Subject: new lawn tractor with grass catcher

We supply garden dealers, and they keep asking for a ride-on lawn tractor that collects its clippings. Their customers have large gardens with trees, humps and a gate, and don't want to rake afterwards. We plan 20,000 a year. It sits in the middle of the market, so price matters, but it must not feel flimsy.

It should cut at least 80 cm in one pass and still drive through a 1.1 m gate. With the catcher on it may be 2.85 m long at most, to fit a garden shed. Our dealers' ramps limit it to 230 kg without driver. Cutting height should run from 35 mm or lower to 70 mm or higher, in at least five steps, set from the seat with no more than 150 N of hand force. The catcher must hold 200 litres or more and be emptied without getting off.

The driver weighs up to 100 kg. We want at least 8 km/h between lawns and 5 litres of petrol on board. All four wheels must stay on the ground when one front wheel stands 90 mm higher than the other. It will live in damp sheds and be hosed down.

The blades must stop within five seconds if the driver leaves the seat, opens the catcher or selects reverse, and must never restart by themselves. Blade tips must stay below 96 m/s.

Engine and wheels are already contracted. The engine gives 9 kW at 2,800 rpm, with a vertical shaft 25.4 mm thick and 109 mm long, and four M8 feet on a 254 mm circle. Tyres are 15 x 6.00-6 in front (20 mm bore) and 18 x 8.50-8 behind (19.05 mm keyed bore).

We are a sheet-metal and plastics works. We cut no gears, and we can't machine a frame once it is welded.

The designer's answer:

**What the garden asks of the machine**

The gate and the cut fix the width, the shed fixes the length, and the ramp fixes the mass. Three load cases matter for the structure: a 100 kg driver on the seat (1,000 N), the same driver stepping up on one footboard, and the engine on a bumpy lawn.

**1. Two staggered blades**

One 800 mm blade would meet the minimum cut. With 11 mm for clearance and wall, and a 20 mm lip all round, its deck is 862 mm long. Starting just ahead of the rear tyres, it would run under the engine's blade clutch, whose bolt head is only 5 mm above the deck roof at the highest cut.

I take two 470 mm blades, 450 mm apart across the machine and 155 mm apart along it.
- Cut: 450 + 470 = 920 mm, with 20 mm of overlap.
- Spindle distance: √(450² + 155²) = 476 mm, so the circles stay 6 mm apart and need no timing.
- Deck: 687 mm long and 982 mm wide over its lip.

The clutch pulley has a 60 mm pitch radius and the spindle pulleys 55 mm. The blades turn at 2,800 × 60/55 = 3,055 rpm, and the tips run at 75 m/s.

**2. Clippings go up the middle**

A duct beside the deck would be simple, but a 150 mm deep duct leaves 950 mm of the gate for the deck and costs 32 mm of cut. So the blades turn against each other and throw the grass to the middle. A V-shaped baffle turns both streams rearward, and wings on the blades blow them up a chute between the frame rails.

The chute hangs in two hooks at the rear and rests on the deck's outlet, so it follows the deck at every height.

**3. A catcher tipped from the seat**

The bag is about 0.54 m deep, 0.60 m high and 0.72 m wide, or 230 litres. It is polyester mesh, so the air can leave. It hangs in open cradles and tips by 45°, which brings its floor to about 55°. The tipping rod draws out by 450 mm for leverage.

**4. A straight frame with a rocking front axle**

Two S355 box rails, 30 × 40 × 2 mm, run straight for 1,625 mm. A driver stepping up 500 mm ahead of the rear axle, carried by one rail alone, gives 1,000 × 500 × 700/1,200 = 292 N·m. At a bolt hole the section modulus is about 2,700 mm³, so the stress is 108 MPa. The foot stands outside the rail, and the twist that this adds has still to be worked out, as has the engine on a bumpy lawn.

A fixed front axle would lift a wheel on the 90 mm hump. The beam therefore rocks 8.1° each way on a central pivot. Over a 740 mm track that is 104 mm.

**5. Steering without cut gears**

A sintered 12-tooth pinion turns a stamped sector, which has 16 teeth of a 60-tooth gear. The 5 to 1 ratio gives half a turn of the wheel to each side. A pin in a slot stops the sector at 36° each way, so the teeth never act as stops.

**6. Driving by belt, cutting by clutch**

A V-belt drives a bought five-speed transaxle. The pedal slackens the belt and pulls the brake. Pulleys of 40 and 95 mm pitch radius, 11 to 1 in top gear and a 457 mm tyre give 9.2 km/h.

A hand lever could tension the blade belt, but no switch could release it. An electromagnetic clutch with a brake can be released by the seat, catcher and reverse switches. The interlock board's circuit, still to be drawn, needs a relay that holds itself in, so that after a stop the driver must push the switch in and pull it again. Its wiring to the three poles of the blade switch, and what a welded contact would do, have to be worked out.

The blade belt's sprung idler takes up wear. Its spring pulls 10.3 N/mm × 41 mm = 423 N.

**7. One lever, seven heights**

The lever swings 16° and carries the deck's rear hanger. A link turns the front rock shaft with it, so the deck moves 50 mm and stays nearly level, from 80 down to 30 mm. Slots let the deck ride up over a bump.

A separate latch would need its own pivot and spring. Instead the lever is hardened 42CrMo4, and its long leg bends sideways to free a pin from the notch plate.

**8. Seat and body**

The seat plate hinges at the front and rests on two springs of 14.5 N/mm. Half the driver's weight on them sinks the rear by about 17 mm. The panels are PP, mostly 3 mm thick, which keeps the mass down and doesn't rust.

**Making it at 20,000 a year**

- Rails and axle beam: sawn, drilled in jigs, welded and powder coated. All holes and threads are made before welding, and slots in the rock shaft's hangers level the deck afterwards.
- Plates and brackets: stamped from 1 to 6 mm sheet, each in one thickness.
- Deck shell: drawn from 2.5 mm DC01, with 3° walls and large radii, then pierced.
- Blades: stamped, hardened, then ground.
- Spindle housings: die-cast aluminium with bored bearing seats.
- Pinion and blade hubs: sintered, with no undercuts along the pressing direction; only the pinion's cross hole is drilled afterwards.
- Panels, chute and covers: injection moulded, with draft and with openings along the pull or on slides.
- Tank: blow moulded HDPE. Seat: moulded foam. Mats and grips: moulded EPDM.
- Moving steel parts: mostly zinc plated.
- Bought: engine, transaxle, clutch, wheels, belts, idlers, bearings, rod ends, muffler, battery, switches and standard fixings.

**Order of assembly**

1. Weld and coat the frame.
2. Fit transaxle, steering plate, idlers, pedal, dash sides, seat walls and footboards.
3. Fit the front axle, drag link, rock shaft and lift lever.
4. Lower the engine in; fit drive belt, keepers, clutch, tie rod, muffler and front hoop.
5. Build the deck aside, hang it, then fit its belt and covers.
6. Fit gear lever, battery, rear plate, chute, seat deck and tank.
7. Fit fenders, centre cover, dashboard, steering wheel, seat and hood.
8. Hang the catcher frame, then add lid, rod and bag. The wheels go on last.

**Check against the brief**

| Target | Verdict |
|---|---|
| Cut 80 cm or more | Met, 920 mm |
| 1.1 m gate | Met, 982 mm over the deck lip |
| Length 2.85 m | Met, 2,570 mm |
| Mass 230 kg | Met, 208 kg, or about 212 kg with a full tank; to be weighed |
| Heights 35 to 70 mm, five steps | Met, 30 to 80 mm in seven |
| Hand force 150 N | Not shown: lifting is estimated at 100 to 130 N and bending the leg at 70 N sideways, together nearly 150 N without friction. Needs a longer lever or a helper spring; to be tested |
| Catcher 200 litres | Met, about 230 litres |
| Emptied from the seat | Reach provided; pull to be tested, hold-open catch missing |
| 100 kg driver | To be tested; the seat plate alone sees about 60 MPa |
| 8 km/h | Met, 9.2 km/h in top gear |
| 5 litres of petrol | Met, about 5.9 to the brim |
| 90 mm hump | Met, 104 mm |
| Blades stop in 5 s, no restart | Missed until the interlock circuit is worked out; switches and clutch brake provided, circuit and stopping time to be tested |
| Tips below 96 m/s | Met, 75 m/s |
| Damp and hosing | Mostly coated and plated, but spindles, pinion, blade hubs and springs are only blackened, the rear axle, keys and anchor pins are bare, and all of these need rust protection; to be tested |
| Middle price | Not costed; needs quotes for 20,000 a year. Whether it feels flimsy has to be tried on a prototype |

Weak spots, all still open:
- In right turns tighter than about 3 m radius the blades' overlap vanishes, and a strip a few millimetres wide can stay uncut. Either the spindles get more stagger and overlap, or the buyer must agree to the strip, which is still to be asked.
- With 40 kg of wet grass lying 330 mm behind the pivot, the rod needs about 220 N at 0.58 m at first, and about 300 N near the end if the grass sticks, plus the catcher's own weight. No stay holds the catcher open. This is a hazard, as it can fall on hands that clear the chute: before release it needs a catch that holds it open even when full, and is let go from the seat. This need is missed, as the model doesn't have the catch yet. Its pivot, its spring, what it grips on the catcher and a release within the driver's reach have to be worked out, for 300 N × 0.58 m = 174 N·m plus the catcher's own weight.
- The deck hangs on three points and has no anti-scalp wheels, so sharp humps can be shaved. Such wheels must be added before release.
- Transaxle, belt and rail leave no room for a larger chute; wet grass has to be tried.
- The height lever's repeated bending needs a fatigue test.

design.py (build123d, millimetres) builds the pieces and their assembly, and ends with product, the parts list, where each made piece names the folder of its shop programs. Its other words: bodies: what moves as one, the first standing still; joins: how the copies of a body hold; joints: a tree, each at 0 in the pose drawn; stops: copies that meet at the end of a range; loops: pins that close a linkage; couples: gears, screws, belts and cables; followers: pushed along until they touch; rolls: how it runs on the floor; springs: their two ends; cables: drawn only; order: each copy with the way it comes from, and how far; show: about six seconds of the product at work; comes_out: pulls right out; along: threaded on before the wire is fixed; seat: steadied by a rider; limbs: a latch, tab or flap that bends as part of its piece; carries: the load of its use; yearly: how many are made in a year; spec: the ratings, loads, sizes and flows of such a product. Part 1 of 6:

FILE: design.py
"""Rear-collecting lawn tractor, 92 cm cut. In its own axes x runs forward from the rear axle, y to the driver's left and z up from the lawn."""

from functools import cache
from math import acos, asin, atan2, cos, degrees, radians, sin, tan

from build123d import *


CUT, KEEP = Mode.SUBTRACT, Mode.INTERSECT
X, Y, Z = Vector(1, 0, 0), Vector(0, 1, 0), Vector(0, 0, 1)
SIDES = (-1, 1)  # right, left
POSE = Rot(0, 0, -90)

# Wheels: diameter, width, bead seat (6 in and 8 in rims), half track, tread pitches
WHEELBASE = 1200
FRONT_TYRE = (381, 145, 152.4, 370, 30)
REAR_TYRE = (457, 205, 203.2, 352, 30)
FRONT_Z, REAR_Z = FRONT_TYRE[0] / 2, REAR_TYRE[0] / 2
HUB = (-65, 15)  # a wheel's hub, from its middle plane outward
COVER_D, RIM_FLANGE, RIM_LIP, COVER_BARB = (204, 250), 16, 11, 0.6  # the covers snap over the lip of the rim's flange
AXLE_D, AXLE_KEY = 19.05, 4.76  # 3/4 in axle, 3/16 in key

# Frame; its plates and the body panels are drawn from the tractor's own datum, as they share their hole patterns
RAIL_X, RAIL_IN, RAIL_OUT, RAIL_LOW, RAIL_TOP = (-305, 1320), 160, 190, 345, 385
RAIL_Y, RAIL_Z = (RAIL_IN + RAIL_OUT) / 2, (RAIL_LOW + RAIL_TOP) / 2
WALL_T, BRACKET_T, PLATE_T, ARM_T, HEAVY_T = 2, 3, 4, 5, 6  # sheet thicknesses
WALL_Y = RAIL_OUT + WALL_T
FLOOR_Z, SEAT_DECK_Z, ENGINE_Z, PAD_Z = 400, 672, RAIL_LOW + PLATE_T, 255
M8, SCREW_HOLE, PILOT, RAIL_SLEEVE = 9, 5.5, 3.8, 14  # clearance holes, the pilot of a 4.8 tapping screw, and the sleeves that keep bolts from crushing the rails
SHOULDER_D, SHOULDER, PIVOT_HOLE, PLAY = 12, 5.4, 12.3, 0.2  # pivot screws
PIVOT_SCREW, TAP_DEPTH = (18, 17, 6), 20  # their shank's length, and their head across flats and high; blind threads
SKIN = 3  # wall of the mouldings
COLUMN = Plane((731, 0, 470), x_dir=(cos(radians(20)), 0, sin(radians(20))), z_dir=(-sin(radians(20)), 0, cos(radians(20))))
TAIL = Plane((-240, 0, 690), x_dir=(cos(radians(14)), 0, -sin(radians(14))), z_dir=(sin(radians(14)), 0, cos(radians(14))))

# Hood: half sections from the middle outward (middle, edge of the band, step, top, shoulder, swept step twice, flank, foot)
HOOD = [
    [(680, 0, 904), (680, 122, 899), (680, 131, 888), (680, 170, 884), (680, 205, 878), (680, 213, 840), (680, 222, 832), (680, 235, 786), (680, 252, 540)],
    [(900, 0, 917), (900, 122, 906), (900, 131, 894), (900, 170, 885), (900, 205, 867), (898, 213, 824), (897, 222, 816), (890, 235, 758), (880, 252, 540)],
    [(1110, 0, 907), (1100, 122, 883), (1097, 131, 870), (1095, 170, 854), (1090, 205, 829), (1078, 215, 773), (1075, 222, 765), (1060, 233, 718), (1030, 252, 540)],
    [(1290, 0, 860), (1266, 122, 833), (1259, 131, 821), (1250, 170, 798), (1235, 205, 768), (1212, 216, 727), (1206, 219, 717), (1185, 229, 680), (1140, 250, 540)],
    [(1424, 0, 786), (1397, 122, 764), (1385, 131, 754), (1354, 170, 726), (1315, 205, 694), (1290, 214, 668), (1282, 217, 659), (1260, 225, 636), (1210, 246, 540)],
    [(1494, 0, 683), (1471, 122, 678), (1456, 131, 673), (1412, 170, 650), (1358, 205, 626), (1334, 213, 611), (1326, 216, 606), (1305, 222, 592), (1260, 241, 540)],
    [(1522, 0, 540), (1504, 122, 540), (1488, 131, 540), (1440, 170, 540), (1382, 205, 540), (1363, 212, 540), (1356, 215, 540), (1340, 221, 540), (1300, 235, 540)]]
# Round the belt line: x, y, its height, the height of the arch, and the way outward
BELT_LINE = [(660, 257, 790, 430, (0, 1)), (820, 257, 720, 482, (0, 1)), (980, 257, 662, 513, (0, 1)), (1130, 256, 622, 513, (0, 1)), (1260, 250, 599, 478, (0, 1)),
             (1380, 236, 586, 400, (0.4, 0.95)), (1527, 128, 571, 435, (0.95, 0.5)), (1545, 0, 568, 435, (1, 0))]
HOOD_REAR = [(698, 930), (712, 790), (820, 481)]
HOOD_HEM = [(820, 481), (922, 449), (1052, 468), (1170, 474, 400), (1285, 448, 200), (1352, 377), (1600, 381)]
SCOOP, SCOOP_FLOOR = [(945, -100, 10), (1332, -44, 10), (1332, 44, 10), (945, 100, 10)], [(930, 903), (1130, 884), (1345, 822)]
LAMP_WINDOW = [(775, 771, 2), (950, 695, 500), (1176, 646, 700), (1370, 625, 500), (1500, 609, 5), (1450, 680, 60), (1345, 748, 200), (1235, 772, 150), (1105, 738, 60)]
NOSE_PANEL = [(-118, 580), (118, 580), (114, 726, 15), (0, 772, 230), (-114, 726, 15)]
SLATS = [[(1158, 744), (1210, 726), (1276, 719)], [(1162, 712), (1232, 689), (1310, 680)], [(1178, 680), (1254, 656), (1334, 646)]]  # rear, middle and front of each louvre
LENS_LINES, WINDOW_Y, LEADER = [(1284, 718, 1388, 709), (1318, 680, 1432, 673)], 135, 4.2
LENS_Y, GRILLE_Y = (133, 198), (186, 238.8)  # inner and outer edges
GRILLE_ZONE = [(740, 600), (1383, 600), (1320, 718, 300), (1206, 796), (740, 796)]  # the part of the window that the grille fills
VENTS = [[(812, 688, 4), (877, 560, 4), (930, 565, 4), (883, 667, 4)], [(949, 651, 4), (996, 579, 4), (1048, 592, 8), (1009, 634, 4)]]
NOSE_X, NOSE_WINDOW = 1376, [(214, 526, 4), (151, 528, 4), (144, 447, 4), (187, 445, 4)]
HOOD_PIVOT, HINGE_Y, HOOD_OPEN = (1450, 365), 108, 64
HINGE_POSTS = [(1504, s * 80, z) for z in (462, 528) for s in SIDES]
HOOD_POST, LAMP_POST, LAMP_DROP = (800, 150), (1285, 160, 764), 84
SIDE_TABS, NOSE_TABS, CHEEK_TAB = [(850, 244, 698), (1090, 243, 622), (1358, 226, 578)], [(1430, 182, 570), (1530, 0, 558)], (NOSE_X, 196, 420)  # where the hood's mouldings are screwed together

# Fender shell (middle, edge of the seat well, ridge twice, step twice, top, shoulder, flare, side band twice, foot), centre cover, catcher lid and seat
FENDER = [
    [(-320, 0, 752), (-320, 150, 752), (-320, 200, 795), (-320, 214, 793), (-320, 272, 787), (-320, 280, 778), (-320, 330, 760), (-320, 372, 735), (-320, 392, 682), (-320, 404, 636), (-320, 413, 622), (-320, 440, 370)],
    [(-150, 0, 728), (-150, 150, 728), (-150, 200, 766), (-150, 214, 763), (-150, 272, 758), (-150, 280, 749), (-150, 330, 730), (-150, 374, 706), (-150, 402, 620), (-150, 414, 554), (-150, 423, 540), (-150, 440, 370)],
    [(10, 0, 706), (10, 150, 706), (10, 200, 732), (10, 214, 723), (6, 272, 711), (3, 280, 702), (1, 330, 683), (0, 380, 652), (-10, 406, 586), (-14, 422, 500), (-15, 430, 488), (-20, 440, 370)],
    [(150, 0, 691), (150, 150, 691), (150, 200, 693), (147, 214, 680), (138, 270, 654), (132, 278, 646), (125, 330, 621), (116, 386, 587), (98, 407, 544), (88, 424, 470), (86, 431, 460), (80, 440, 370)],
    [(250, 0, 652), (250, 150, 652), (250, 200, 647), (243, 214, 634), (230, 266, 596), (222, 274, 591), (215, 330, 555), (207, 392, 513), (178, 410, 478), (168, 425, 430), (166, 432, 422), (160, 440, 370)],
    [(320, 0, 530), (320, 150, 530), (322, 200, 526), (314, 214, 520), (304, 262, 490), (294, 270, 487), (285, 330, 467), (273, 394, 445), (240, 412, 426), (230, 426, 400), (227, 433, 395), (222, 440, 370)],
    [(372, 0, 370), (372, 150, 370), (374, 200, 370), (365, 214, 370), (350, 260, 370), (339, 268, 370), (327, 330, 370), (313, 396, 370), (282, 414, 370), (273, 427, 370), (269, 434, 370), (264, 440, 370)]]
ARCH, ARCH_LIP = [(-340, 545), (-172, 493, 8), (-98, 563, 140), (96, 546, 220), (236, FLOOR_Z + 1)], (402, 64)  # the rolled lip: where its axis lies, and its diameter
RECESS, RECESS_RIBS = [(-48, 302, 14), (208, 306, 8), (132, 360, 10), (-56, 348, 14)], [((6, 356), (72, 299)), ((72, 362), (140, 300))]
FENDER_CUPS, DRAIN = [(x, s * y) for x, y in ((-165, 95), (60, 170)) for s in SIDES], (-142, 0, 727)
CENTRE_COVER = [
    [(240, 0, 646), (240, 146, 642), (240, 178, 660), (240, 200, 632), (240, 206, 380)],
    [(330, 0, 606), (330, 144, 602), (330, 178, 625), (330, 200, 568), (330, 206, 380)],
    [(420, 0, 566), (420, 142, 562), (420, 178, 584), (420, 201, 496), (420, 206, 380)],
    [(530, 0, 516), (530, 140, 512), (530, 176, 524), (530, 203, 410), (530, 206, 380)]]
COVER_STEPS, COVER_BOSS, TUNNEL_Z = [(257, 688), (269, 675), (282, 661)], (330, 0, 626), 490  # the front edge of each step below the seat
COVER_CUPS, COVER_CUP_Z = [(296, s * 122) for s in SIDES], 606
LID = [
    [(-630, 0, -200), (-627, 100, -200), (-624, 140, -200), (-608, 254, -200), (-602, 262, -200), (-566, 358, -200), (-550, 371, -200), (-541, 381, -200), (-480, 400, -200)],
    [(-606, 0, -65), (-604, 100, -65), (-602, 140, -60), (-588, 254, -58), (-582, 262, -60), (-548, 350, -62), (-533, 362, -68), (-525, 372, -74), (-440, 404, -200)],
    [(-560, 0, 27), (-558, 100, 23), (-556, 140, 23), (-542, 254, 17), (-537, 262, 12), (-510, 340, 12), (-498, 353, 0), (-491, 363, -12), (-395, 408, -200)],
    [(-410, 0, 52), (-410, 118, 47), (-410, 162, 57), (-406, 260, 54), (-405, 268, 47), (-395, 348, 29), (-390, 366, -11), (-386, 376, -25), (-320, 414, -200)],
    [(-200, 0, 54), (-200, 136, 52), (-200, 184, 79), (-200, 268, 73), (-200, 276, 64), (-200, 362, 34), (-196, 387, -48), (-194, 397, -62), (-175, 424, -200)],
    [(10, 0, 46), (10, 150, 46), (10, 200, 90), (10, 272, 84), (10, 280, 75), (10, 373, 31), (10, 407, -92), (10, 417, -106), (10, 434, -200)]]
LID_HEM = [(20, -180), (-200, -150, 900), (-410, -104, 500), (-520, -56, 100), (-660, -48)]
LID_RIBS, LID_RIB = (-110, -400), 2.2  # where the lid is screwed to the frame, and how thick
HANDLE_X, HANDLE_Y, HANDLE_Z = -100, 172, (52, 112)
ROD_AT, ROD_LEAN, ROD_D, ROD_LENGTH = (-203, -314), 10, 25, 252
ROD_GUIDE, ROD_GUIDE_D, ROD_PULL, BAG_SWITCH = (-75, 45), 30, 450, (-8, ROD_AT[1], -28)  # the rod is drawn out of its guide for leverage
ROD = Plane((*ROD_AT, 0), x_dir=(cos(radians(ROD_LEAN)), 0, -sin(radians(ROD_LEAN))), z_dir=(sin(radians(ROD_LEAN)), 0, cos(radians(ROD_LEAN))))
TUBE_D, MOUTH_Y, MOUTH_Z, TOP_HOOP_X, TOP_HOOP_Y = 18, 375, -575, -485, 290
BAG_HEEL, HEEL_R, BAG_TAPER, CLOTH, SLEEVE = (-547, -567), 55, 5, 1, 50  # the heel is the middle of its round
BOW_Y, STAY_X = 220, -400  # two bows carry the bag's floor, and two stays prop the top hoop
TIP_PIVOT, TIP_Y, TIP = (-22, 64), WALL_Y + ARM_T + PLAY, 45
SEAT = [
    [(228, 0, 735), (226, 110, 735), (212, 165, 735), (186, 196, 735), (150, 206, 735)],
    [(214, 0, 812), (212, 110, 814), (196, 165, 822), (168, 194, 805), (125, 207, 742)],
    [(125, 0, 843), (125, 110, 846), (120, 165, 866), (106, 196, 840), (80, 208, 760)],
    [(10, 0, 860), (10, 112, 863), (10, 165, 892), (-5, 196, 865), (-20, 208, 785)],
    [(-86, 0, 898), (-81, 118, 902), (-58, 168, 928), (-88, 196, 902), (-135, 208, 825)],
    [(-112, 0, 990), (-106, 122, 990), (-76, 170, 998), (-112, 196, 988), (-190, 206, 920)],
    [(-116, 0, 1105), (-112, 110, 1105), (-88, 164, 1108), (-124, 190, 1094), (-196, 198, 1040)],
    [(-132, 0, 1170), (-131, 106, 1166), (-122, 158, 1158), (-148, 182, 1138), (-199, 190, 1090)],
    [(-202, 0, 1192), (-202, 104, 1187), (-202, 154, 1175), (-202, 177, 1150), (-202, 186, 1118)]]
SEAT_GROOVES = [(-141, 1133), (-144, 1095), (-148, 1057)]  # their rear tips
SEAT_PIVOT, SEAT_EAR_Y, SEAT_TILT, SEAT_BACK_X, SEAT_BEND_R, SEAT_FLIP = (150, 735), 130, 14, -175, 140, 64.5
SEAT_SLIDE, SEAT_GUIDES, SEAT_KNOB = 80, [(8, s * 66) for s in SIDES], (-110, 0)  # the seat slides back on two guide screws, and a knob clamps it
PAN = Plane((165, 0, 759), x_dir=(cos(radians(SEAT_TILT)), 0, -sin(radians(SEAT_TILT))), z_dir=(sin(radians(SEAT_TILT)), 0, cos(radians(SEAT_TILT))))

# Dashboard and steering wheel, along the column
DASH_TOP, PANEL_Z, DASH_SKIRT, WHEEL_Z, WHEEL_R, WHEEL_RIM = 405, 458, 328, 515, 172, 116
COWL = [  # half sections, from the rider to the hood
    [(-115, 0, 318), (-111, 90, 318), (-89, 160, 318), (-57, 201, 318), (-26, 219, 318)],
    [(-104, 0, 400), (-99, 90, 398), (-74, 158, 390), (-43, 196, 371), (-14, 220, 318)],
    [(-75, 0, 461), (-71, 95, 456), (-48, 165, 430), (-23, 199, 397), (-2, 221, 318)],
    [(10, 0, 474), (10, 100, 467), (12, 170, 444), (16, 200, 400), (26, 221, 318)],
    [(84, 0, 470), (83, 100, 463), (78, 170, 442), (68, 200, 396), (60, 220, 318)],
    [(112, 0, 422), (110, 100, 418), (103, 168, 401), (94, 198, 370), (80, 219, 318)],
    [(127, 0, 318), (125, 100, 318), (118, 168, 318), (107, 200, 318), (92, 217, 318)]]
PANEL = [(-130, -108, 36), (66, -108, 36), (66, 108, 36), (-130, 108, 36)]  # the flat that is sunk into it for the switches
TOWER_FOOT, TOWER_HEAD, TOWER_Y, TOWER_DEPTHS = (650, 415), (601, 745), RAIL_OUT - 1, ((58, 16), (385, 58))  # the rear edge of the dash sides; up along it, how far the cover's cheeks stand back
TOWER_UP = Vector(TOWER_HEAD[0] - TOWER_FOOT[0], 0, TOWER_HEAD[1] - TOWER_FOOT[1]).normalized()
TOWER, TOWER_CUPS = Plane((TOWER_FOOT[0], 0, TOWER_FOOT[1]), x_dir=TOWER_UP, z_dir=TOWER_UP.cross(Y)).offset(2 * WALL_T), [(x, s * 173) for x in (110, 300) for s in SIDES]
DASH_CUPS = [(35, s * 140) for s in SIDES]
KEY_AT, SWITCH_AT, BOARD_AT, KEY_FLAT = (-42, -82), (-42, 84), (66, 0), 6.8
THROTTLE_AT, THROTTLE_HOLE, THROTTLE_DEPTH, THROTTLE = (-42, 54), (22, 7), 18, 40  # half sizes of its hole, its lever's pivot below the panel, and its swing
BOARD_SIZE, BOARD_HOLES, BOARD_Z, LED_AT = (54, 160), [(0, -72), (0, 72)], 432, (14, 0)
HEADERS = [("magneto", "starter", "clutch"), ("lamps", "supply"), ("run", "start", "idle", "arm", "blades"), ("neutral", "reverse", "catcher", "seat")]  # JST VH, of four sizes so that none can be swapped
PLUGS = {name: (-14, 7.92 * (sum(map(len, HEADERS[:h])) + k) + 4 * h - 57.48) for h, names in enumerate(HEADERS) for k, name in enumerate(names)}  # each pair of pins on the board
SHELF_X, SHELF_Z, TANK_HOLE_Y = (730, 860), (620, 800), 90  # tops of the two shelves that hold the tank
TANK_GROMMET = (45, 56, 66, 4)  # bore, groove, outside, thickness of its lip
TANK_HALF, TANK_NECK = (SHELF_Z[1] - WALL_T - SHELF_Z[0]) / 2 - TANK_GROMMET[3], 27

# Footboards
BOARD_X, BOARD_Y, RAMP_X, RAMP, MAT_T = 300, 420, 700, 27, 4
MAT = [(382, 228, 8), (690, 228, 8), (712, 266, 8), (885, 266, 8), (885, 312, 8), (698, 412, 8), (382, 412, 8)]
MAT_PEGS, BAR_X, BAR_W = [(x, y) for x in (465, 660) for y in (255, 385)], 500, 30  # the bar carries both boards
HEEL_AT, HEEL_Y, HEEL_SWING, HEEL_GUIDE, HEEL_HORN = (585, 424), -268, 6.5, 40, 72  # the heel pedal locks the differential: its pivot, outer face, swing, and the radii of its guide and its cable
TREAD_AT, TREAD_TILT, TREAD, TREAD_BEND_R = (372, 452), 35, (64, 78), 7.5
HEEL_SLOT, HEEL_ANCHORS, HEEL_SPRING = (526, 605), [(585, 372), (499, 368)], (2.5, 20, 20, 82)
LOCK_AT, LOCK_ARM = (205, -215, 222), 40  # on the transaxle
COVER_SCREWS = [(x, s * 215) for x in (420, 570) for s in SIDES]

# Front axle and steering
KINGPIN_Y, KINGPIN_Z, BEAM_HALF, BEAM_Z, BEAM_W, BEAM_H, BEAM_BORE, ROCK = 270, (230, 320), 262, 293, 30, 50, 16.5, 8.1
STUB_D, KINGPIN_TUBE_D, COLUMN_D, TIE_D, DRAG_D, BUSH_D, BUSH_L, PIN_D, ARM_Z = 20, 32, 20, 14, 18, 26, 12, 6, 220.9
TIE_PIN, DRAG_PIN, BALL_SPACER, BALL_W, ROD_END = (-105, -22), (22, -95), 12, 14, 33  # from the left kingpin
MODULE, PINION_TEETH, SECTOR_TEETH, STEER, STOP_R, STOP_D = 4, 12, 60, 36, 85, 12  # the sector swings STEER each way, until its pin meets the end of a slot
SECTOR_Z, SECTOR_HUB, STEERING_LEVER = 3.1, 22, (120, 109)  # the sector lies on its bush; the lever's length and angle
LEVER_Z = KINGPIN_Z[0] - KINGPIN_Z[1] - SECTOR_Z - HEAVY_T
PINION = (12, 28, 30)  # width of its teeth, its height, diameter of its hub
SECTOR_X = -MODULE * (PINION_TEETH + SECTOR_TEETH) / 2
COLUMN_ENDS, COLUMN_PINS = (-22, WHEEL_Z + 58), (-12.7, 20.2, WHEEL_Z + 20, WHEEL_Z + 40)

# Drive
BLADE_BELT_Z, DRIVE_BELT_Z, CRANK, INPUT, SELECTOR = 235, 305, (1000, 0), (165, -140), (90, 212, 175)
CLUTCH_Z, CLUTCH_END, CRANK_END = 210, 195, ENGINE_Z - 109  # the clutch's groove is in line with the deck's at the middle height of cut; 4 9/32 in crankshaft
ENGINE_BOLT_R, ENGINE_BOLTS, STAY_AT, STAY_D = 127, (135, 225, 45, -45), (1128, 0), 12
CRANK_D, CRANK_KEY, SHAFT_D, KEY = 25.4, 6.35, 20, 6  # 1 in crankshaft with a 1/4 in key; DIN 6885 keys on the others
ENGINE_PULLEY_R, INPUT_PULLEY_R, CLUTCH_R, SPINDLE_PULLEY_R, GROOVE, TOP_GEAR = 40, 95, 60, 55, 19, 11  # pitch radii for A-section belts
HUB_D, HUB_Z, END_T, SLINGER = 32, (-24, 12), 4, (58, 1.5)  # END_T: the washers on the shafts' ends; SLINGER: the discs under the spindles' bearings
IDLER_SPRING, DECK_SPRING, SEAT_SPRING = (3.5, 26, 20, 115), (4, 30, 14, 104), (5, 40, 10, 145)  # wire, outside, active coils, free length
DECK_IDLER, ARM_IDLER, V_IDLER, V_SLOT, IDLER_R, IDLER_W, IDLER_SPACER, IDLER_SLOT = (385, -345), (680, -72), (835, -105), 33, 36, 24, 22.8, 230
TENSION_PIVOT, TENSION_IDLER, TENSION_PINS, ANCHOR = (500, -345), (598, -295), [(558, -271), (692, -271)], (10, 25, 7)  # the blade belt's sprung arm; its spring's pins: diameter, length, neck
KEEPER_R, KEEPER_W, PEG_R, PEG_Z, PEGS = 50, 20, 112, 290, (115, 170, 235)  # keepers at the engine's pulley and pegs round the transaxle's hold the slack belt in its grooves
GUIDE_Y, GUIDE_Z = (-140, 5), 294  # and a stirrup carries its long runs
IDLER_PIVOT, ARM_PIN, PLATE_PIN, SPRING_GROOVE, IDLER_SET, IDLER_SWING = (785, -135), (755, -45), (885, -45), 29, 13, 16  # a new belt holds the arm IDLER_SET off its stop
PEDAL_AT, PEDAL_D, PEDAL_PAD, PEDAL_SWING, FINGER_Y, FINGER_W = (800, 396), 20, (655, -398, 644), 21, -90, 26
PARK_AT, PARK, PARK_STRUT, PARK_HANDLE, PARK_GUIDE_R = (752, 469), 22, (54, -17), (160, 130), 40  # the parking lever: its swing, and its strut and handle (length, angle)
BRAKE_AT, BRAKE_ARM, BRAKE_HORN, GEARS, GEAR_D, GEAR_FOOT = (195, -45, 190), 80, 31, (-4, 20), 16, (24, 45)  # GEAR_FOOT: the lever's bolts, aside and above the selector
BATTERY, BATTERY_PLAY = (283, -90.5, RAIL_TOP + BRACKET_T, 360, 90.5, RAIL_TOP + BRACKET_T + 167), 2  # 181 x 77 x 167, under the centre cover
RELAY_AT, SEAT_SWITCH_AT, SEAT_SPRINGS = (810, -RAIL_OUT, 540), (40, -55), [(-100, s * 102) for s in SIDES]
GROMMET_AT, FUSE_AT = Vector(-110, -RAIL_OUT, 615), Vector(825, WALL_Y, 555)
SEAT_SPRING_L = round(PAN.origin.Z + (PAN.origin.X - SEAT_SPRINGS[0][0] - 22) * tan(radians(SEAT_TILT)) - SEAT_DECK_Z - 6, 2)

# Deck, in its highest setting
SPINDLES = [(495, -225), (650, 225)]
DECK_R, DECK_T, DECK_LOW, DECK_TOP, DECK_LIP, COVER_TOP = 246, 2.5, 74, 180, 20, 262
BRACE, BRACE_W = (Vector(515, 150), Vector(712, -155)), 25  # keeps the shell from twisting on its three hangers
BLADE_R, BLADE_T, BLADE_Z, BLADE_BEVEL, BLADE_EDGE, BLADE_PEG = 235, 4, 80, 30, 27, 24
BEARING_D, BEARING_W, HOUSING_Z, HOUSING_BOLT_R, SPINDLE_Z, KEYWAYS, KEY_L = 47, 14, (-60, 30), 46, (86, 245), (102, 229), 22  # 6204 bearings
BEARING_SEAT, SEAT_DEPTHS = 46.98, (BEARING_W, BEARING_W + 0.3)  # N7; the lower ring stands clear of its shoulder

COVERS = [[(385, -345, 60), (590, -345, 62), (668, -318, 42), (650, -200, 50), (410, -200, 62)], [(650, 225, 86), (600, 235, 80)]]
COVER_MOUTHS = [[(300, -215), (740, -215), (740, -100), (300, -100)], [(480, 100), (800, 100), (800, 300), (690, 300, 5), (690, 222, 5), (480, 222)]]
COVER_DIMPLE = (705, -333, 216)

COVER_FEET = [[(326, -288), (560, -414)], [(630, 322), (513, 255)]]
CHUTE_Y, CHUTE_W, OUTLET_X, OUTLET_W = 62, 164, 480, 146
CHUTE = Plane((330, CHUTE_Y, 222), x_dir=(sin(radians(29)), 0, cos(radians(29))), z_dir=(cos(radians(29)), 0, -sin(radians(29))))
CHUTE_SECTION, CHUTE_ENDS, CHUTE_DRAFT, CHUTE_BEAD = (-96, 54), (-722, 40), 0.75, (10, CHUTE_W / 2 + 22)  # floor and ceiling; along its axis; the bead that it hangs by: diameter, half length
BAFFLE = [(216, 131), (187, 67), (68, 0)]  # ahead of the spindles' midpoint, and aside of it

# Lift: the lever's and the rock shaft's pivots, and their pins in the highest setting
LEVER_AT, ROCK_AT, LIFT, NOTCHES, NOTCH_R, LEVER_LEAN, LEVER_W, GUIDE_R, GUIDE_AT = Vector(230, 405), Vector(900, 245), 16, 7, 190, 20, 25, 50, 160
LEVER_Y, ARM_Y = WALL_Y + PLAY, WALL_Y + PLAY - SHOULDER - ARM_T
FLOAT, LEVELLING, NOTCH_PIN, NOTCH_D, NOTCH_FLEX = (30, 14), 4, (5, 12), 5.3, 1.9  # slots in the hanger and the link let the deck ride up; slots in the shaft's hangers level it


def polar(r, angle, about=(0, 0)):
    return Vector(about) + Vector(r * cos(radians(angle)), r * sin(radians(angle)))


LINK_PINS, DECK_PIN = (polar(80, -82, LEVER_AT), polar(82, 80, ROCK_AT)), polar(186, 166, ROCK_AT)
HANGER_PINS = (polar(216, -26, LEVER_AT), Vector(412, 200))
HEEL_BRACKET_Y, HEEL_PINS = HEEL_Y + ARM_T + PLAY, [Vector(HEEL_AT), polar(HEEL_GUIDE, 180, HEEL_AT)]
SWUNG = Pos(*IDLER_PIVOT) * Rot(0, 0, IDLER_SET) * Pos(-Vector(IDLER_PIVOT))
DRIVE_IDLER, SPRING_PINS = tuple((SWUNG * Pos(*ARM_IDLER)).position)[:2], [(SWUNG * Pos(*ARM_PIN)).position, PLATE_PIN]


def on_side(p, y):
    return Vector(p[0], y, p[1]) if isinstance(p, tuple) else Vector(p.X, y, p.Y)


def pair(y, points):
    """Places on both sides, heads outward."""
    return [(on_side(p, s * y), Y * s) for p in points for s in SIDES]


def on(plane, points, axis):
    return [(plane.from_local_coords(p), plane.from_local_coords(axis) - plane.origin) for p in points]


def upright(points, z, way=1):
    return [(Vector(*tuple(p)[:2], z), Z * way) for p in points]


def dash_point(x, z):
    p = COLUMN.from_local_coords((x, 0, z))
    return p.X, p.Z


# Fixings: where each head bears and which way it faces, and the grip of those with a locknut; the others run in tapped holes and have a locking patch
BOLTS = {
    "seat deck": (pair(WALL_Y, [(100, SEAT_DECK_Z - 22)]), WALL_T + BRACKET_T),
    "support top": (pair(WALL_Y + ARM_T, [(-150, SEAT_DECK_Z - 22)]), ARM_T + WALL_T + BRACKET_T),
    "support foot": (pair(WALL_Y + ARM_T, [(-200, 580)]), ARM_T + WALL_T),
    "rear plate": (on(TAIL, [(0, s * 210, z) for z in (-70, -250) for s in SIDES], -X), 2 * WALL_T),
    "lower shelf": (pair(WALL_Y, [(x, SHELF_Z[0] - 20) for x in (755, 835)]), 2 * WALL_T),
    "upper shelf": (pair(WALL_Y, [(x, SHELF_Z[1] - 20) for x in (755, 835)]), 2 * WALL_T),
    "dash top": (pair(WALL_Y, [dash_point(x, DASH_TOP - 22) for x in (-4, 48)]), WALL_T + BRACKET_T),
    "seat bracket": (upright([(SEAT_PIVOT[0] + x, s * (SEAT_EAR_Y - 30)) for x in (-15, 15) for s in SIDES], SEAT_DECK_Z + PLATE_T), PLATE_T + BRACKET_T),
    "notch plate": ([(on_side(p, WALL_Y), Y) for p in ((125, 575), (248, 530))], WALL_T + PLATE_T),
    "gear lever": ([(Vector(SELECTOR) + Vector(s * GEAR_FOOT[0], ARM_T, GEAR_FOOT[1]), Y) for s in SIDES], ARM_T + HEAVY_T),
    "housing": (upright([polar(HOUSING_BOLT_R, a, c) for c in SPINDLES for a in (60, 180, 300)], DECK_TOP - DECK_T, -1), DECK_T + 6),
    "transaxle": (upright([(x, s * RAIL_Y) for x in (-24, 24) for s in SIDES], PAD_Z + HEAVY_T), 0),
    "engine": (upright([polar(ENGINE_BOLT_R, a, CRANK) for a in ENGINE_BOLTS[:2]], RAIL_LOW, -1), 0),
    "keeper": (upright([polar(ENGINE_BOLT_R, a, CRANK) for a in ENGINE_BOLTS[2:]], RAIL_LOW - BRACKET_T, -1), 0),
    "muffler": ([(Vector(x, -78, 480), -Y) for x in (1152, 1208)], 0),
    "handle": (on(TAIL, [(HANDLE_X, s * HANDLE_Y, HANDLE_Z[0] - SKIN - END_T) for s in SIDES], -Z), 0),
    "blade": (upright(SPINDLES, BLADE_Z - END_T, -1), 0),
    "pulley": (upright(SPINDLES, BLADE_BELT_Z + HUB_Z[1] + END_T), 0),
    "input": (upright([INPUT], DRIVE_BELT_Z + HUB_Z[1] + END_T), 0)}
LONG_BOLTS = {name: (pair(RAIL_OUT + t, [(x, RAIL_Z) for x in xs]), RAIL_OUT - RAIL_IN + t + inside) for name, xs, t, inside in (
    ("footboard", (430,), BRACKET_T, 0), ("footboard front", (600,), BRACKET_T, BRACKET_T), ("dash", (670, 745), WALL_T, BRACKET_T),
    ("pedal", (835, 875), 0, ARM_T), ("hanger", (965, 1005), PLATE_T, 0), ("hoop", (1255, 1295), PLATE_T, PLATE_T))}
LONG_BOLTS["seat wall"] = [(p, -a) for p, a in pair(RAIL_IN, [(x, RAIL_Z) for x in (-190, 110)])], WALL_Y - RAIL_IN  # heads inward, clear of the chute
PEG_BOLTS = {"peg": (upright([polar(PEG_R, a, INPUT) for a in PEGS], PEG_Z + 30), 0)}
SPRING_BOLTS = {"arm": (upright(SPRING_PINS[:1], RAIL_LOW - PLAY - ARM_T, -1), ARM_T), "anchor": (upright(SPRING_PINS[1:], RAIL_LOW, -1), PLATE_T),
                "heel": ([(on_side(HEEL_ANCHORS[0], HEEL_Y + ARM_T), Y)], ARM_T), "spring lug": ([(on_side(HEEL_ANCHORS[1], HEEL_BRACKET_Y + PLATE_T), Y)], PLATE_T)}
PIVOTS = {
    "idler arm": (upright([IDLER_PIVOT], RAIL_LOW, -1), PLATE_T),
    "lever": ([(on_side(p, WALL_Y), Y) for p in (LEVER_AT, polar(GUIDE_R, GUIDE_AT, LEVER_AT))], WALL_T),
    "parking": ([(on_side(p, WALL_Y), Y) for p in (PARK_AT, polar(PARK_GUIDE_R, PARK_HANDLE[1], PARK_AT))], WALL_T),
    "heel": ([(on_side(p, HEEL_BRACKET_Y), -Y) for p in HEEL_PINS], PLATE_T),
    "link rear": ([(on_side(LINK_PINS[0], LEVER_Y), -Y)], ARM_T),
    "link front": ([(on_side(LINK_PINS[1], ARM_Y + ARM_T), Y)], ARM_T),
    "deck": ([(p, -a) for p, a in pair(ARM_Y, [DECK_PIN])], ARM_T),
    "hanger top": ([(on_side(HANGER_PINS[0], LEVER_Y + ARM_T), Y)], ARM_T),
    "hanger foot": ([(on_side(HANGER_PINS[1], LEVER_Y + ARM_T), Y)], ARM_T),
    "hood": (pair(HINGE_Y, [HOOD_PIVOT]), PLATE_T),
    "seat": (pair(SEAT_EAR_Y, [SEAT_PIVOT]), PLATE_T),
    "slide": (on(PAN, [(x, y, ARM_T) for x, y in SEAT_GUIDES], -Z), PLATE_T),
    "catcher": ([(TAIL.from_local_coords((TIP_PIVOT[0], s * TIP_Y, TIP_PIVOT[1])), Y * -s) for s in SIDES], ARM_T)}
LID_SCREWS = [(Vector(x, s * (TOP_HOOP_Y - TUBE_D / 2 - LID_RIB), 0), Y * -s) for x in LID_RIBS for s in SIDES]
SCREWS = {
    "lid": [(TAIL.from_local_coords(p), a) for p, a in LID_SCREWS],
    "tower": on(TOWER, [(x, y, SKIN) for x, y in TOWER_CUPS], Z),
    "lamp": upright([(LAMP_POST[0], s * LAMP_POST[1]) for s in SIDES], LAMP_POST[2] - SKIN - 2, -1),
    "hood side": [(Vector(x, s * y, z - SKIN), -Z) for s in SIDES for x, y, z in SIDE_TABS],
    "nose": [(Vector(x, s * y, z - SKIN), -Z) for x, y, z in NOSE_TABS for s in SIDES[not y:]],
    "hinge": [(Vector(q) - X * BRACKET_T, -X) for q in HINGE_POSTS],
    "cheek": [(Vector(NOSE_X - SKIN, s * CHEEK_TAB[1], CHEEK_TAB[2]), -X) for s in SIDES]}
M5_SCREWS = {
    "fender": (upright(FENDER_CUPS, SEAT_DECK_Z + SKIN), SKIN + BRACKET_T),
    "belt cover": (upright(COVER_FEET[0] + COVER_FEET[1], DECK_TOP + SKIN), SKIN + DECK_T),
    "centre cover": (upright(COVER_SCREWS, FLOOR_Z + SKIN), 0),
    "cover top": (upright(COVER_CUPS, COVER_CUP_Z + SKIN), 0),
    "strap": (upright([((BATTERY[0] + BATTERY[3]) / 2, s * (BATTERY[4] + 18)) for s in SIDES], BATTERY[2] + WALL_T), 0),
    "dashboard": (on(COLUMN, [(x, y, DASH_TOP + SKIN) for x, y in DASH_CUPS], Z), SKIN + BRACKET_T),
    "spring cap": (upright(SEAT_SPRINGS, SEAT_DECK_Z + SKIN), SKIN + BRACKET_T),
    "relay": ([(Vector(RELAY_AT) + Vector(x, -WALL_T, 0), -Y) for x in (-30, 30)], 2 * WALL_T),
    "belt guide": (upright([(BAR_X, GUIDE_Y[0] - 12), (BAR_X, GUIDE_Y[1] + 12)], RAIL_TOP - WALL_T, -1), 0),
    "brake": ([(Vector(BRAKE_AT) + Vector(0, 0, BRAKE_ARM), -Y)], WALL_T + ARM_T),
    "shield": ([(Vector(1386, y, 400), X) for y in (-45, 45)], 0)}


# ---------------------------------------------------------------- sketches and features that many pieces share
def path(points, radii, closed=False):
    """Lines through the points, with an arc at each corner that has a radius."""
    points, stops = [Vector(p) for p in points], []
    for i, (p, r) in enumerate(zip(points, radii)):
        if not r:
            stops.append([p])
            continue
        a, b = (points[i - 1] - p).normalized(), (points[(i + 1) % len(points)] - p).normalized()
        half = radians(a.get_angle(b)) / 2
        stops.append([p + a * (r / tan(half)), p + (a + b).normalized() * (r / sin(half) - r), p + b * (r / tan(half))])
    edges = []
    for this, following in zip(stops, stops[1:] + [stops[0] if closed else None]):
        edges += [Edge.make_three_point_arc(*this)] if len(this) == 3 else []
        edges += [Edge.make_line(this[-1], following[0])] if following else []
    return Wire(edges)


def outline(corners):
    """A face through corners (x, y) or (x, y, radius)."""
    return Face(path([c[:2] for c in corners], [c[2] if len(c) > 2 else 0 for c in corners], True))


def oblong(x0, y0, x1, y1, r=0):
    return [(x0, y0, r), (x1, y0, r), (x1, y1, r), (x0, y1, r)]


def both(half):
    """Corners and their mirror images in y."""
    return [*half, *((x, -y, *r) for x, y, *r in reversed(half))]


def band(circles, grow=0, rise=0):
    """The edges of a band laid anticlockwise round circles (x, y, r) or (x, y, r, z); it passes behind those with a negative radius."""
    circles, runs, edges = [(Vector(x, y, sum(z) + rise), r + grow) for x, y, r, *z in circles], [], []
    for (a, ra), (b, rb) in zip(circles, circles[1:] + circles[:1]):
        apart = Vector(b.X - a.X, b.Y - a.Y)
        way = apart.normalized().rotate(Axis.Z, degrees(asin((ra - rb) / apart.length)))
        runs.append((a + way.cross(Z) * ra, b + way.cross(Z) * rb, way))
    for (start, end, way), following in zip(runs, runs[1:] + runs[:1]):
        edges += [Edge.make_line(start, end), Edge.make_tangent_arc(end, way, following[0])]
    return edges


def wrap(circles, grow=0):
    return Face(Wire(band(circles, grow)))


def level(z):
    return Plane.XY.offset(z)


def side(y, toward=1):
    """The plane at y, with sketches in (x, z); plates grow from it toward +y or -y."""
    return Plane((0, y, 0), x_dir=X, z_dir=-Y), -toward


def slab(plane, shape, depth, draft=0):
    """A sketch extruded from a plane; draft narrows it on its way."""
    plane, way = plane if isinstance(plane, tuple) else (plane, 1)
    face = shape if isinstance(shape, Face) else outline(shape)
    if not draft:
        return Solid.extrude(plane * face, plane.z_dir * way * depth)
    by, plain = abs(depth) * tan(radians(draft)), face.outer_wire()
    far = plain.offset_2d(-by, Kind.INTERSECTION)
    return Solid.make_loft([plane * plain, plane.offset(way * depth) * far], ruled=True)


def across(corners, half=600):
    """A side view extruded through the whole width."""
    return slab(side(-half), corners, 2 * half)


def peg(at, along, d, length, tip=None):
    plane = Plane(Vector(at), z_dir=along)
    return Solid.make_cone(d / 2, tip / 2, length, plane) if tip else Solid.make_cylinder(d / 2, length, plane)


def block(x0, y0, z0, x1, y1, z1, r=0):
    return slab(level(z0), oblong(x0, y0, x1, y1, r), z1 - z0)


def turned(corners):
    """A half section (r, z) revolved about z."""
    return Solid.revolve(Plane.XZ * outline(corners), 360, Axis.Z)


def tub(face, z0, z1, draft, r):
    """A drafted extrusion with its top edge rounded."""
    body = slab(level(z0), face, z1 - z0, draft)
    return body.fillet(r, body.faces().sort_by(Axis.Z)[-1].edges())


def flange(plane, t, a, b, angle, corners, r=None):
    """A sheet's flange on its edge a to b (the metal lies to the left, and is t thick above the plane); a positive angle folds it up.
    corners: its outline beyond the bend, x from b back toward a, or just its length. Gives the solid and the flange's own plane."""
    r, a, b = r or t, plane.from_local_coords(a), plane.from_local_coords(b)
    up, along, width = plane.z_dir, (b - a).normalized(), (b - a).length
    axis = Axis(a + up * (t + r if angle > 0 else -r), along * (-1 if angle > 0 else 1))
    bend = Solid.revolve(Face(Wire.make_polygon([a, b, b + up * t, a + up * t])), abs(angle), axis)
    turn = lambda v: v.rotate(Axis((0, 0, 0), axis.direction), abs(angle))
    leaf = Plane(axis.position + turn(b - axis.position), x_dir=-along, z_dir=turn(up))
    corners = corners if isinstance(corners, list) else [(width, corners, 4), (0, corners, 4)]
    return bend.fuse(slab(leaf, [(0, 0), (width, 0), *corners], t)), leaf


def strip(points, width, t, r=None):
    """A flat bar bent through points (x, z) of its middle line, centred on y."""
    line = path([(x, 0, z) for x, z in points], [0, *[(r or t) + t / 2] * (len(points) - 2), 0])
    return Solid.sweep(Face.make_rect(width, t, Plane(line @ 0, x_dir=Y, z_dir=line % 0)), line)


def rod(points, d, r, wall=0):
    """Bar or tube bent through the points at radius r."""
    line = path(points, [0, *(r if isinstance(r, list) else [r] * (len(points) - 2)), 0])
    ring = lambda size: Wire.make_circle(size / 2, Plane(line @ 0, z_dir=line % 0))
    return Solid.sweep(Face(ring(d), [ring(d - 2 * wall)] if wall else []), line)


def drill(places, d, depth=24):
    """Holes in the piece being built, centred on places (point, axis)."""
    add([peg(Vector(p) - Vector(a) * (depth / 2), a, d, depth) for p, a in places], mode=CUT)


def at(point, axis=Z):
    return Plane(Vector(point), z_dir=axis).location


def mirrored(shape):
    return shape.mirror(Plane.XZ)


def skin(rows, creases, wall=0, ruled=False):
    """A smooth body through half sections, with creases along the rails named; with wall, the room inside it, which may be ruled between close sections."""
    n, foot, last = len(rows[0]) - 1, rows[0][-1][2], (5 if ruled else 3) * (len(rows) - 1)
    marks = lambda points: [sum((Vector(b) - Vector(a)).length for a, b in zip(points, points[1:k + 1])) for k in range(len(points))]
    steps = marks([row[1] for row in rows])
    rails = [Edge.make_spline([Vector(row[k]) for row in rows], parameters=steps) for k in range(n + 1)]
    grid = [[Vector(rail.geom_adaptor().Value(steps[-1] * i / last)) for rail in rails] for i in range(last + 1)]
    grid = [[Vector(p.X, -p.Y, p.Z) for p in row[:0:-1]] + row for row in grid]

    def inward(i, k):
        p, along = grid[i][k], grid[min(i + 1, last)][k] - grid[max(i - 1, 0)][k]
        a, b = (along.cross(grid[i][j + 1] - grid[i][j]).normalized() for j in (max(k - 1, 0), min(k, 2 * n - 1)))
        q = p - (a + b) * (wall / (1 + a.dot(b)) if abs(k - n) in creases else wall / (a + b).length)
        if i in (0, last) and abs(grid[i][0].X - grid[i][n].X) < 0.01:  # the room runs past an open end
            q.X = p.X + (wall if along.X * (i - 1) > 0 else -wall) / 2
        if abs(p.Z - foot) < 0.01:  # and past the foot
            q.Z = foot - wall / 2
        return q

    grid = [[inward(i, k) for k in range(2 * n + 1)] for i in range(last + 1)] if wall else grid
    ends = sorted({0, 2 * n, *(n + s * c for c in creases for s in SIDES)})
    curve = lambda row, a, b: Edge.make_spline(row[a:b + 1], parameters=marks((row if creases else grid[last // 2])[a:b + 1])) if b > a + 1 else Edge.make_line(row[a], row[b])
    return Solid.make_loft([Wire([*(curve(row, a, b) for a, b in zip(ends, ends[1:])), Edge.make_line(row[-1], row[0])]) for row in grid], ruled)


def shell(outer, room):
    """A moulding: its outer form less the room that the core leaves."""
    with BuildPart() as p:
        add(outer)
        add(room, mode=CUT)
    return p.part


# ---------------------------------------------------------------- frame
def xz(p):
    return tuple(p)[:2]


def sheet(plane, corners, t):
    """A flat of sheet, and the plane that it stands on."""
    return slab(plane, corners, t), plane


def wall_at(y):
    """The plane of a plate that lies from y toward -y, drawn in (x, z)."""
    return side(y)[0]


def channel(plane, x0, x1, half, t, leg):
    """A web from x0 to x1 on the plane, with a leg folded down at each side; half: to the legs' outer faces."""
    y = half - 2 * t
    mirror_leg = [(x1 - x0 - u, v, *r) for u, v, *r in reversed(leg)] if isinstance(leg, list) else leg
    return [slab(plane, [(x0, -y), (x1, -y), (x1, y), (x0, y)], t), flange(plane, t, (x0, -y), (x1, -y), -90, leg)[0], flange(plane, t, (x1, y), (x0, y), -90, mirror_leg)[0]]


def arc_slot(about, r, start, end, pin):
    """A slot for a pin on a radius: it has play at the sides, and stops the pin at both angles."""
    width, short = pin + 0.3, degrees(0.125 / r)
    start, end = start + short, end - short
    ring = lambda radius: [polar(radius, a, about) for a in (start, (start + end) / 2, end)]
    outer, inner = ring(r + width / 2), ring(r - width / 2)
    cap = lambda k, a, way: Edge.make_three_point_arc(outer[k], polar(width / 2, a + way * 90, polar(r, a, about)), inner[k])
    return Face(Wire([Edge.make_three_point_arc(*outer), cap(2, end, 1), Edge.make_three_point_arc(*inner), cap(0, start, -1)]))


def slot(a, b, d):
    return wrap([(*xz(a), d / 2), (*xz(b), d / 2)])


RAIL_HOLES = [p.X for places, _ in LONG_BOLTS.values() for p, _ in places if p.Y > 0]


def box_tube(plane, w, h, wall, length):
    return slab(plane, oblong(-w / 2, -h / 2, w / 2, h / 2, 2 * wall), length) - slab(plane, oblong(wall - w / 2, wall - h / 2, w / 2 - wall, h / 2 - wall, wall), length)


def make_rail():
    with BuildPart() as p:
        add(box_tube(Plane.YZ.offset(RAIL_X[0]), RAIL_OUT - RAIL_IN, RAIL_TOP - RAIL_LOW, 2, RAIL_X[1] - RAIL_X[0]))
        drill([((x, 0, 0), Y) for x in RAIL_HOLES], RAIL_SLEEVE, 40)
    return p.part


def make_rail_sleeve():
    return tube(RAIL_SLEEVE, (RAIL_SLEEVE - M8) / 2, RAIL_OUT - RAIL_IN)


def make_footboard_bar():
    with BuildPart() as p:
        add(block(-BAR_W / 2, 10 - BOARD_Y, 0, BAR_W / 2, BOARD_Y - 10, FLOOR_Z - BRACKET_T - RAIL_TOP))
        drill([((0, q.Y, 0), Z) for q, _ in M5_SCREWS["belt guide"][0]], 5, 30)
    return p.part

def make_engine_plate():
    x, depth = PEDAL_AT[0], PEDAL_AT[1] - RAIL_LOW
    back = x - depth * tan(radians(PEDAL_SWING)) - FINGER_W / 2 / cos(radians(PEDAL_SWING))
    with BuildPart() as p:
        add(slab(level(RAIL_LOW), [(752, -RAIL_IN, 20), (1150, -RAIL_IN, 4), (1150, RAIL_IN, 4), (860, RAIL_IN, 4), (860, -60, 15), (752, -60, 4)], PLATE_T))
        add(block(back - 0.02, FINGER_Y - 3.5, RAIL_LOW, x + FINGER_W / 2 + 0.02, FINGER_Y + 3.5, ENGINE_Z), mode=CUT)  # its ends stop the pedal
        drill(upright([CRANK], RAIL_LOW), 60)
        add(slab(level(RAIL_LOW), slot(V_IDLER, Vector(V_IDLER) - Y * V_SLOT, 10.4), PLATE_T), mode=CUT)  # takes up a stretched belt
        drill(upright([STAY_AT], RAIL_LOW), 20)
        drill([*BOLTS["engine"][0], *BOLTS["keeper"][0], *SPRING_BOLTS["anchor"][0], *PIVOTS["idler arm"][0]], M8)
    return p.part

def make_steering_plate():
    t, x0, x1, plane = BRACKET_T, -228, 40, COLUMN.offset(-BRACKET_T)
    leg = [(x1 - x0, 30, 4), (x1 - x0 - 10, 38, 4), (52, 119, 6), (0, 20, 4)]
    with BuildPart() as p:
        add(channel(plane, x0, x1, RAIL_IN, t, leg))
        add(slab(plane.offset(-1), arc_slot((SECTOR_X, 0), STOP_R, -STEER, STEER, STOP_D), t + 2), mode=CUT)  # its ends stop the steering
        drill(on(COLUMN, [(0, 0, 0)], Z), BUSH_D)
        drill(on(COLUMN, [(SECTOR_X, 0, 0)], Z), KINGPIN_TUBE_D + 0.1)
        drill([*LONG_BOLTS["footboard front"][0], *LONG_BOLTS["dash"][0]], M8, 90)
    return p.part


def make_axle_cheek():
    """Built on the axle's pivot, facing forward."""
    plane, top = Plane.YZ.offset(BEAM_W / 2 + 0.5), RAIL_TOP - BEAM_Z - 2 * PLATE_T
    with BuildPart() as p:
        add(slab(plane, [(-RAIL_IN, top), (-RAIL_IN, RAIL_LOW - BEAM_Z, 4), (-30, -24, 30), (30, -24, 30), (RAIL_IN, RAIL_LOW - BEAM_Z, 4), (RAIL_IN, top)], PLATE_T))
        add(flange(plane, PLATE_T, (130, top), (-130, top), 90, 20)[0])
        drill([(plane.origin, X)], 13)
    return p.part


def make_axle_bracket():
    with BuildPart() as p:
        add(strip([(-48, RAIL_LOW - PAD_Z), (-48, HEAVY_T / 2), (48, HEAVY_T / 2), (48, RAIL_LOW - PAD_Z)], 28, HEAVY_T, 10))
        drill([((q.X, 0, 0), Z) for q, _ in BOLTS["transaxle"][0][::2]], M8)
    return p.part


def dash_side():
    plane, foot, head = wall_at(WALL_Y), TOWER_FOOT, TOWER_HEAD
    with BuildPart() as p:
        add(slab(plane, [(648, 348, 4), (783, 348, 4), (783, 430, 20), (862, 530, 20), (862, SHELF_Z[1] - 4, 4), (692, SHELF_Z[1] - 4, 10), (*dash_point(70, DASH_TOP - 3), 4), (*dash_point(-25, DASH_TOP - 3), 4), head, foot], WALL_T))
        add(flange(plane, WALL_T, head, foot, 90, 25)[0])
        drill(SCREWS["tower"], PILOT)
        drill([q for name in ("lower shelf", "upper shelf", "dash top") for q in BOLTS[name][0]] + LONG_BOLTS["dash"][0], M8)
    return p.part


def make_left_dash_side():
    with BuildPart() as p:
        add(dash_side())
        drill(PIVOTS["parking"][0], M8)
        drill([(FUSE_AT, Y)], 16.2)
    return p.part


def make_right_dash_side():
    with BuildPart() as p:
        add(mirrored(dash_side()))
        drill(M5_SCREWS["relay"][0], SCREW_HOLE)
    return p.part


def make_dash_top():
    with BuildPart() as p:
        add(channel(COLUMN.offset(DASH_TOP - BRACKET_T), -25, 70, RAIL_OUT, BRACKET_T, 30))
        drill(on(COLUMN, [(0, 0, DASH_TOP)], Z), BUSH_D)
        drill(BOLTS["dash top"][0], M8)
        drill(M5_SCREWS["dashboard"][0], SCREW_HOLE)
    return p.part


def make_shelf():
    with BuildPart() as p:
        add(channel(level(SHELF_Z[0] - WALL_T), *SHELF_X, RAIL_OUT, WALL_T, 30))
        drill(upright([(sum(SHELF_X) / 2, s * TANK_HOLE_Y) for s in SIDES], SHELF_Z[0]), TANK_GROMMET[1])
        drill(BOLTS["lower shelf"][0], M8)
    return p.part


def seat_wall():
    plane, top = wall_at(WALL_Y), SEAT_DECK_Z - 4
    head, foot = (TAIL.from_local_coords((3 * WALL_T, 0, z)) for z in (-40, -285))
    head, foot = (head.X, head.Z), (foot.X, foot.Z)
    with BuildPart() as p:
        add(slab(plane, [(-290, 348, 4), (272, 348, 4), (272, 540, 20), (200, top, 10), (-232, top, 4), head, foot], WALL_T))
        add(flange(plane, WALL_T, head, foot, -90, 30)[0])
        add(slab(plane, oblong(-105, 470, 85, 590, 20), WALL_T), mode=CUT)  # reaches the seat's nuts
        drill([q for name in ("seat deck", "support top", "support foot", "rear plate") for q in BOLTS[name][0]], M8)
        drill(LONG_BOLTS["seat wall"][0], M8, 70)
    return p.part


def make_left_seat_wall():
    with BuildPart() as p:
        add(seat_wall())
        drill(PIVOTS["lever"][0] + BOLTS["notch plate"][0], M8)
        add(slab(wall_at(WALL_Y), arc_slot(LEVER_AT, NOTCH_R, 90 + LEVER_LEAN - LIFT, 90 + LEVER_LEAN, 9), WALL_T), mode=CUT)
    return p.part


NOTCH_HOLES = [polar(NOTCH_R, 90 + LEVER_LEAN - k * LIFT / (NOTCHES - 1), LEVER_AT) for k in range(NOTCHES)]


def make_notch_plate():
    """Its holes are the seven heights of cut."""
    bolts, notches = [(q.X, q.Z) for q, _ in BOLTS["notch plate"][0]], [xz(q) for q in NOTCH_HOLES]
    return lever_plate([(*bolts[0], 14), (*bolts[1], 14), (*notches[-1], 16), (*notches[0], 17)], [*((*q, M8) for q in bolts), *((*q, NOTCH_D) for q in notches)], PLATE_T)


def make_right_seat_wall():
    with BuildPart() as p:
        add(mirrored(seat_wall()))
        drill([(GROMMET_AT, Y)], 12)
    return p.part


def make_seat_deck():
    with BuildPart() as p:
        add(channel(level(SEAT_DECK_Z - BRACKET_T), -190, 196, RAIL_OUT, BRACKET_T, 30))
        drill(BOLTS["seat deck"][0] + BOLTS["support top"][0] + BOLTS["seat bracket"][0], M8)
        drill(M5_SCREWS["fender"][0] + M5_SCREWS["spring cap"][0], SCREW_HOLE)
        drill(upright([SEAT_SWITCH_AT], SEAT_DECK_Z), 16.2)
    return p.part


def make_rear_plate():
    plane = Plane(TAIL.origin, x_dir=Y, z_dir=TAIL.x_dir)
    half = [(370, -582), (388, -560, 10), (398, -100, 100), (360, 18, 30), (286, 66, 60), (208, 74, 15), (152, 32, 20)]
    with BuildPart() as p:
        add(slab(plane, [*half, *((-y, z, *r) for y, z, *r in reversed(half))], WALL_T))
        add(flange(plane, WALL_T, (-370, -582), (370, -582), 90, 20)[0])
        add(slab(plane, oblong(CHUTE_Y - CHUTE_W / 2 - 13, -254, CHUTE_Y + CHUTE_W / 2 + 13, -63, 10), WALL_T), mode=CUT)
        drill(on(TAIL, [(0, s * y, z) for s in SIDES for y in (280, 305, 330) for z in range(-185, -50, 25)], X), 12)  # air leaves here
        add([slab(plane, oblong(s * (WALL_Y + ARM_T / 2) - 3.5, 26, s * (WALL_Y + ARM_T / 2) + 3.5, 90, 2), WALL_T) for s in SIDES], mode=CUT)  # the catcher's supports pass here
        drill(on(TAIL, [(0, *BAG_SWITCH[1:])], X), 16.2)
        drill(BOLTS["rear plate"][0], M8)
    return p.part


def make_left_footboard():
    t, plane = BRACKET_T, level(FLOOR_Z - BRACKET_T)
    inner, outer = RAIL_OUT + 2 * t, BOARD_Y - 2 * t
    with BuildPart() as p:
        add(slab(plane, [(BOARD_X, inner, 6), (RAMP_X - 6, inner, 6), (RAMP_X - 6, 260), (RAMP_X, 260), (RAMP_X, outer), (BOARD_X, outer)], t))
        add([flange(plane, t, (x0, inner), (x1, inner), -90, 44)[0] for x0, x1 in ((400, BAR_X - 22), (575, 635))])
        add(flange(plane, t, (RAMP_X - 12, outer), (BOARD_X, outer), -90, 28)[0])
        ramp, leaf = flange(plane, t, (RAMP_X, 260), (RAMP_X, outer), RAMP, [(outer - 260, 212, 6), (100, 212), (0, 14)])
        hem, cheek = flange(leaf, t, (100, 212), (5, 23.9), -90, 24)
        add([ramp, hem])
        drill([((RAMP_X - 34, BOARD_Y, FLOOR_Z - 21), Y), *on(cheek, [(x, 13, 0) for x in (16, 170)], Z)], 10, 8)
        drill(LONG_BOLTS["footboard"][0] + LONG_BOLTS["footboard front"][0], M8)
        drill(upright(MAT_PEGS, FLOOR_Z), 8)
        drill(M5_SCREWS["centre cover"][0], 5)
    return p.part


def make_right_footboard():
    return shell(mirrored(make_left_footboard()), block(HEEL_SLOT[0], HEEL_Y - 1, FLOOR_Z - BRACKET_T, HEEL_SLOT[1], HEEL_BRACKET_Y + PLATE_T, FLOOR_Z))


def make_battery_tray():
    """It lies across the rails."""
    t, plane, y = BRACKET_T, level(RAIL_TOP), RAIL_OUT - 6
    x0, x1 = BATTERY[0] - BATTERY_PLAY + t, BATTERY[3] + BATTERY_PLAY - t
    with BuildPart() as p:
        add([slab(plane, oblong(x0, -y, x1, y), t), flange(plane, t, (x0, y), (x0, -y), 90, 20)[0], flange(plane, t, (x1, -y), (x1, y), 90, 20)[0]])
        drill(M5_SCREWS["strap"][0], 5)
    return p.part


def hat(x0, x1, height, foot):
    """The middle line of a strap over something x0 to x1 wide, with a screw in each foot."""
    t = WALL_T / 2
    return [(x0 - foot, t), (x0 - t, t), (x0 - t, height + t), (x1 + t, height + t), (x1 + t, t), (x1 + foot, t)]


STRAP, STRAP_W = hat(BATTERY[1] - BATTERY_PLAY, BATTERY[4] + BATTERY_PLAY, BATTERY[5] - BATTERY[2] + BATTERY_PLAY, 25), 20
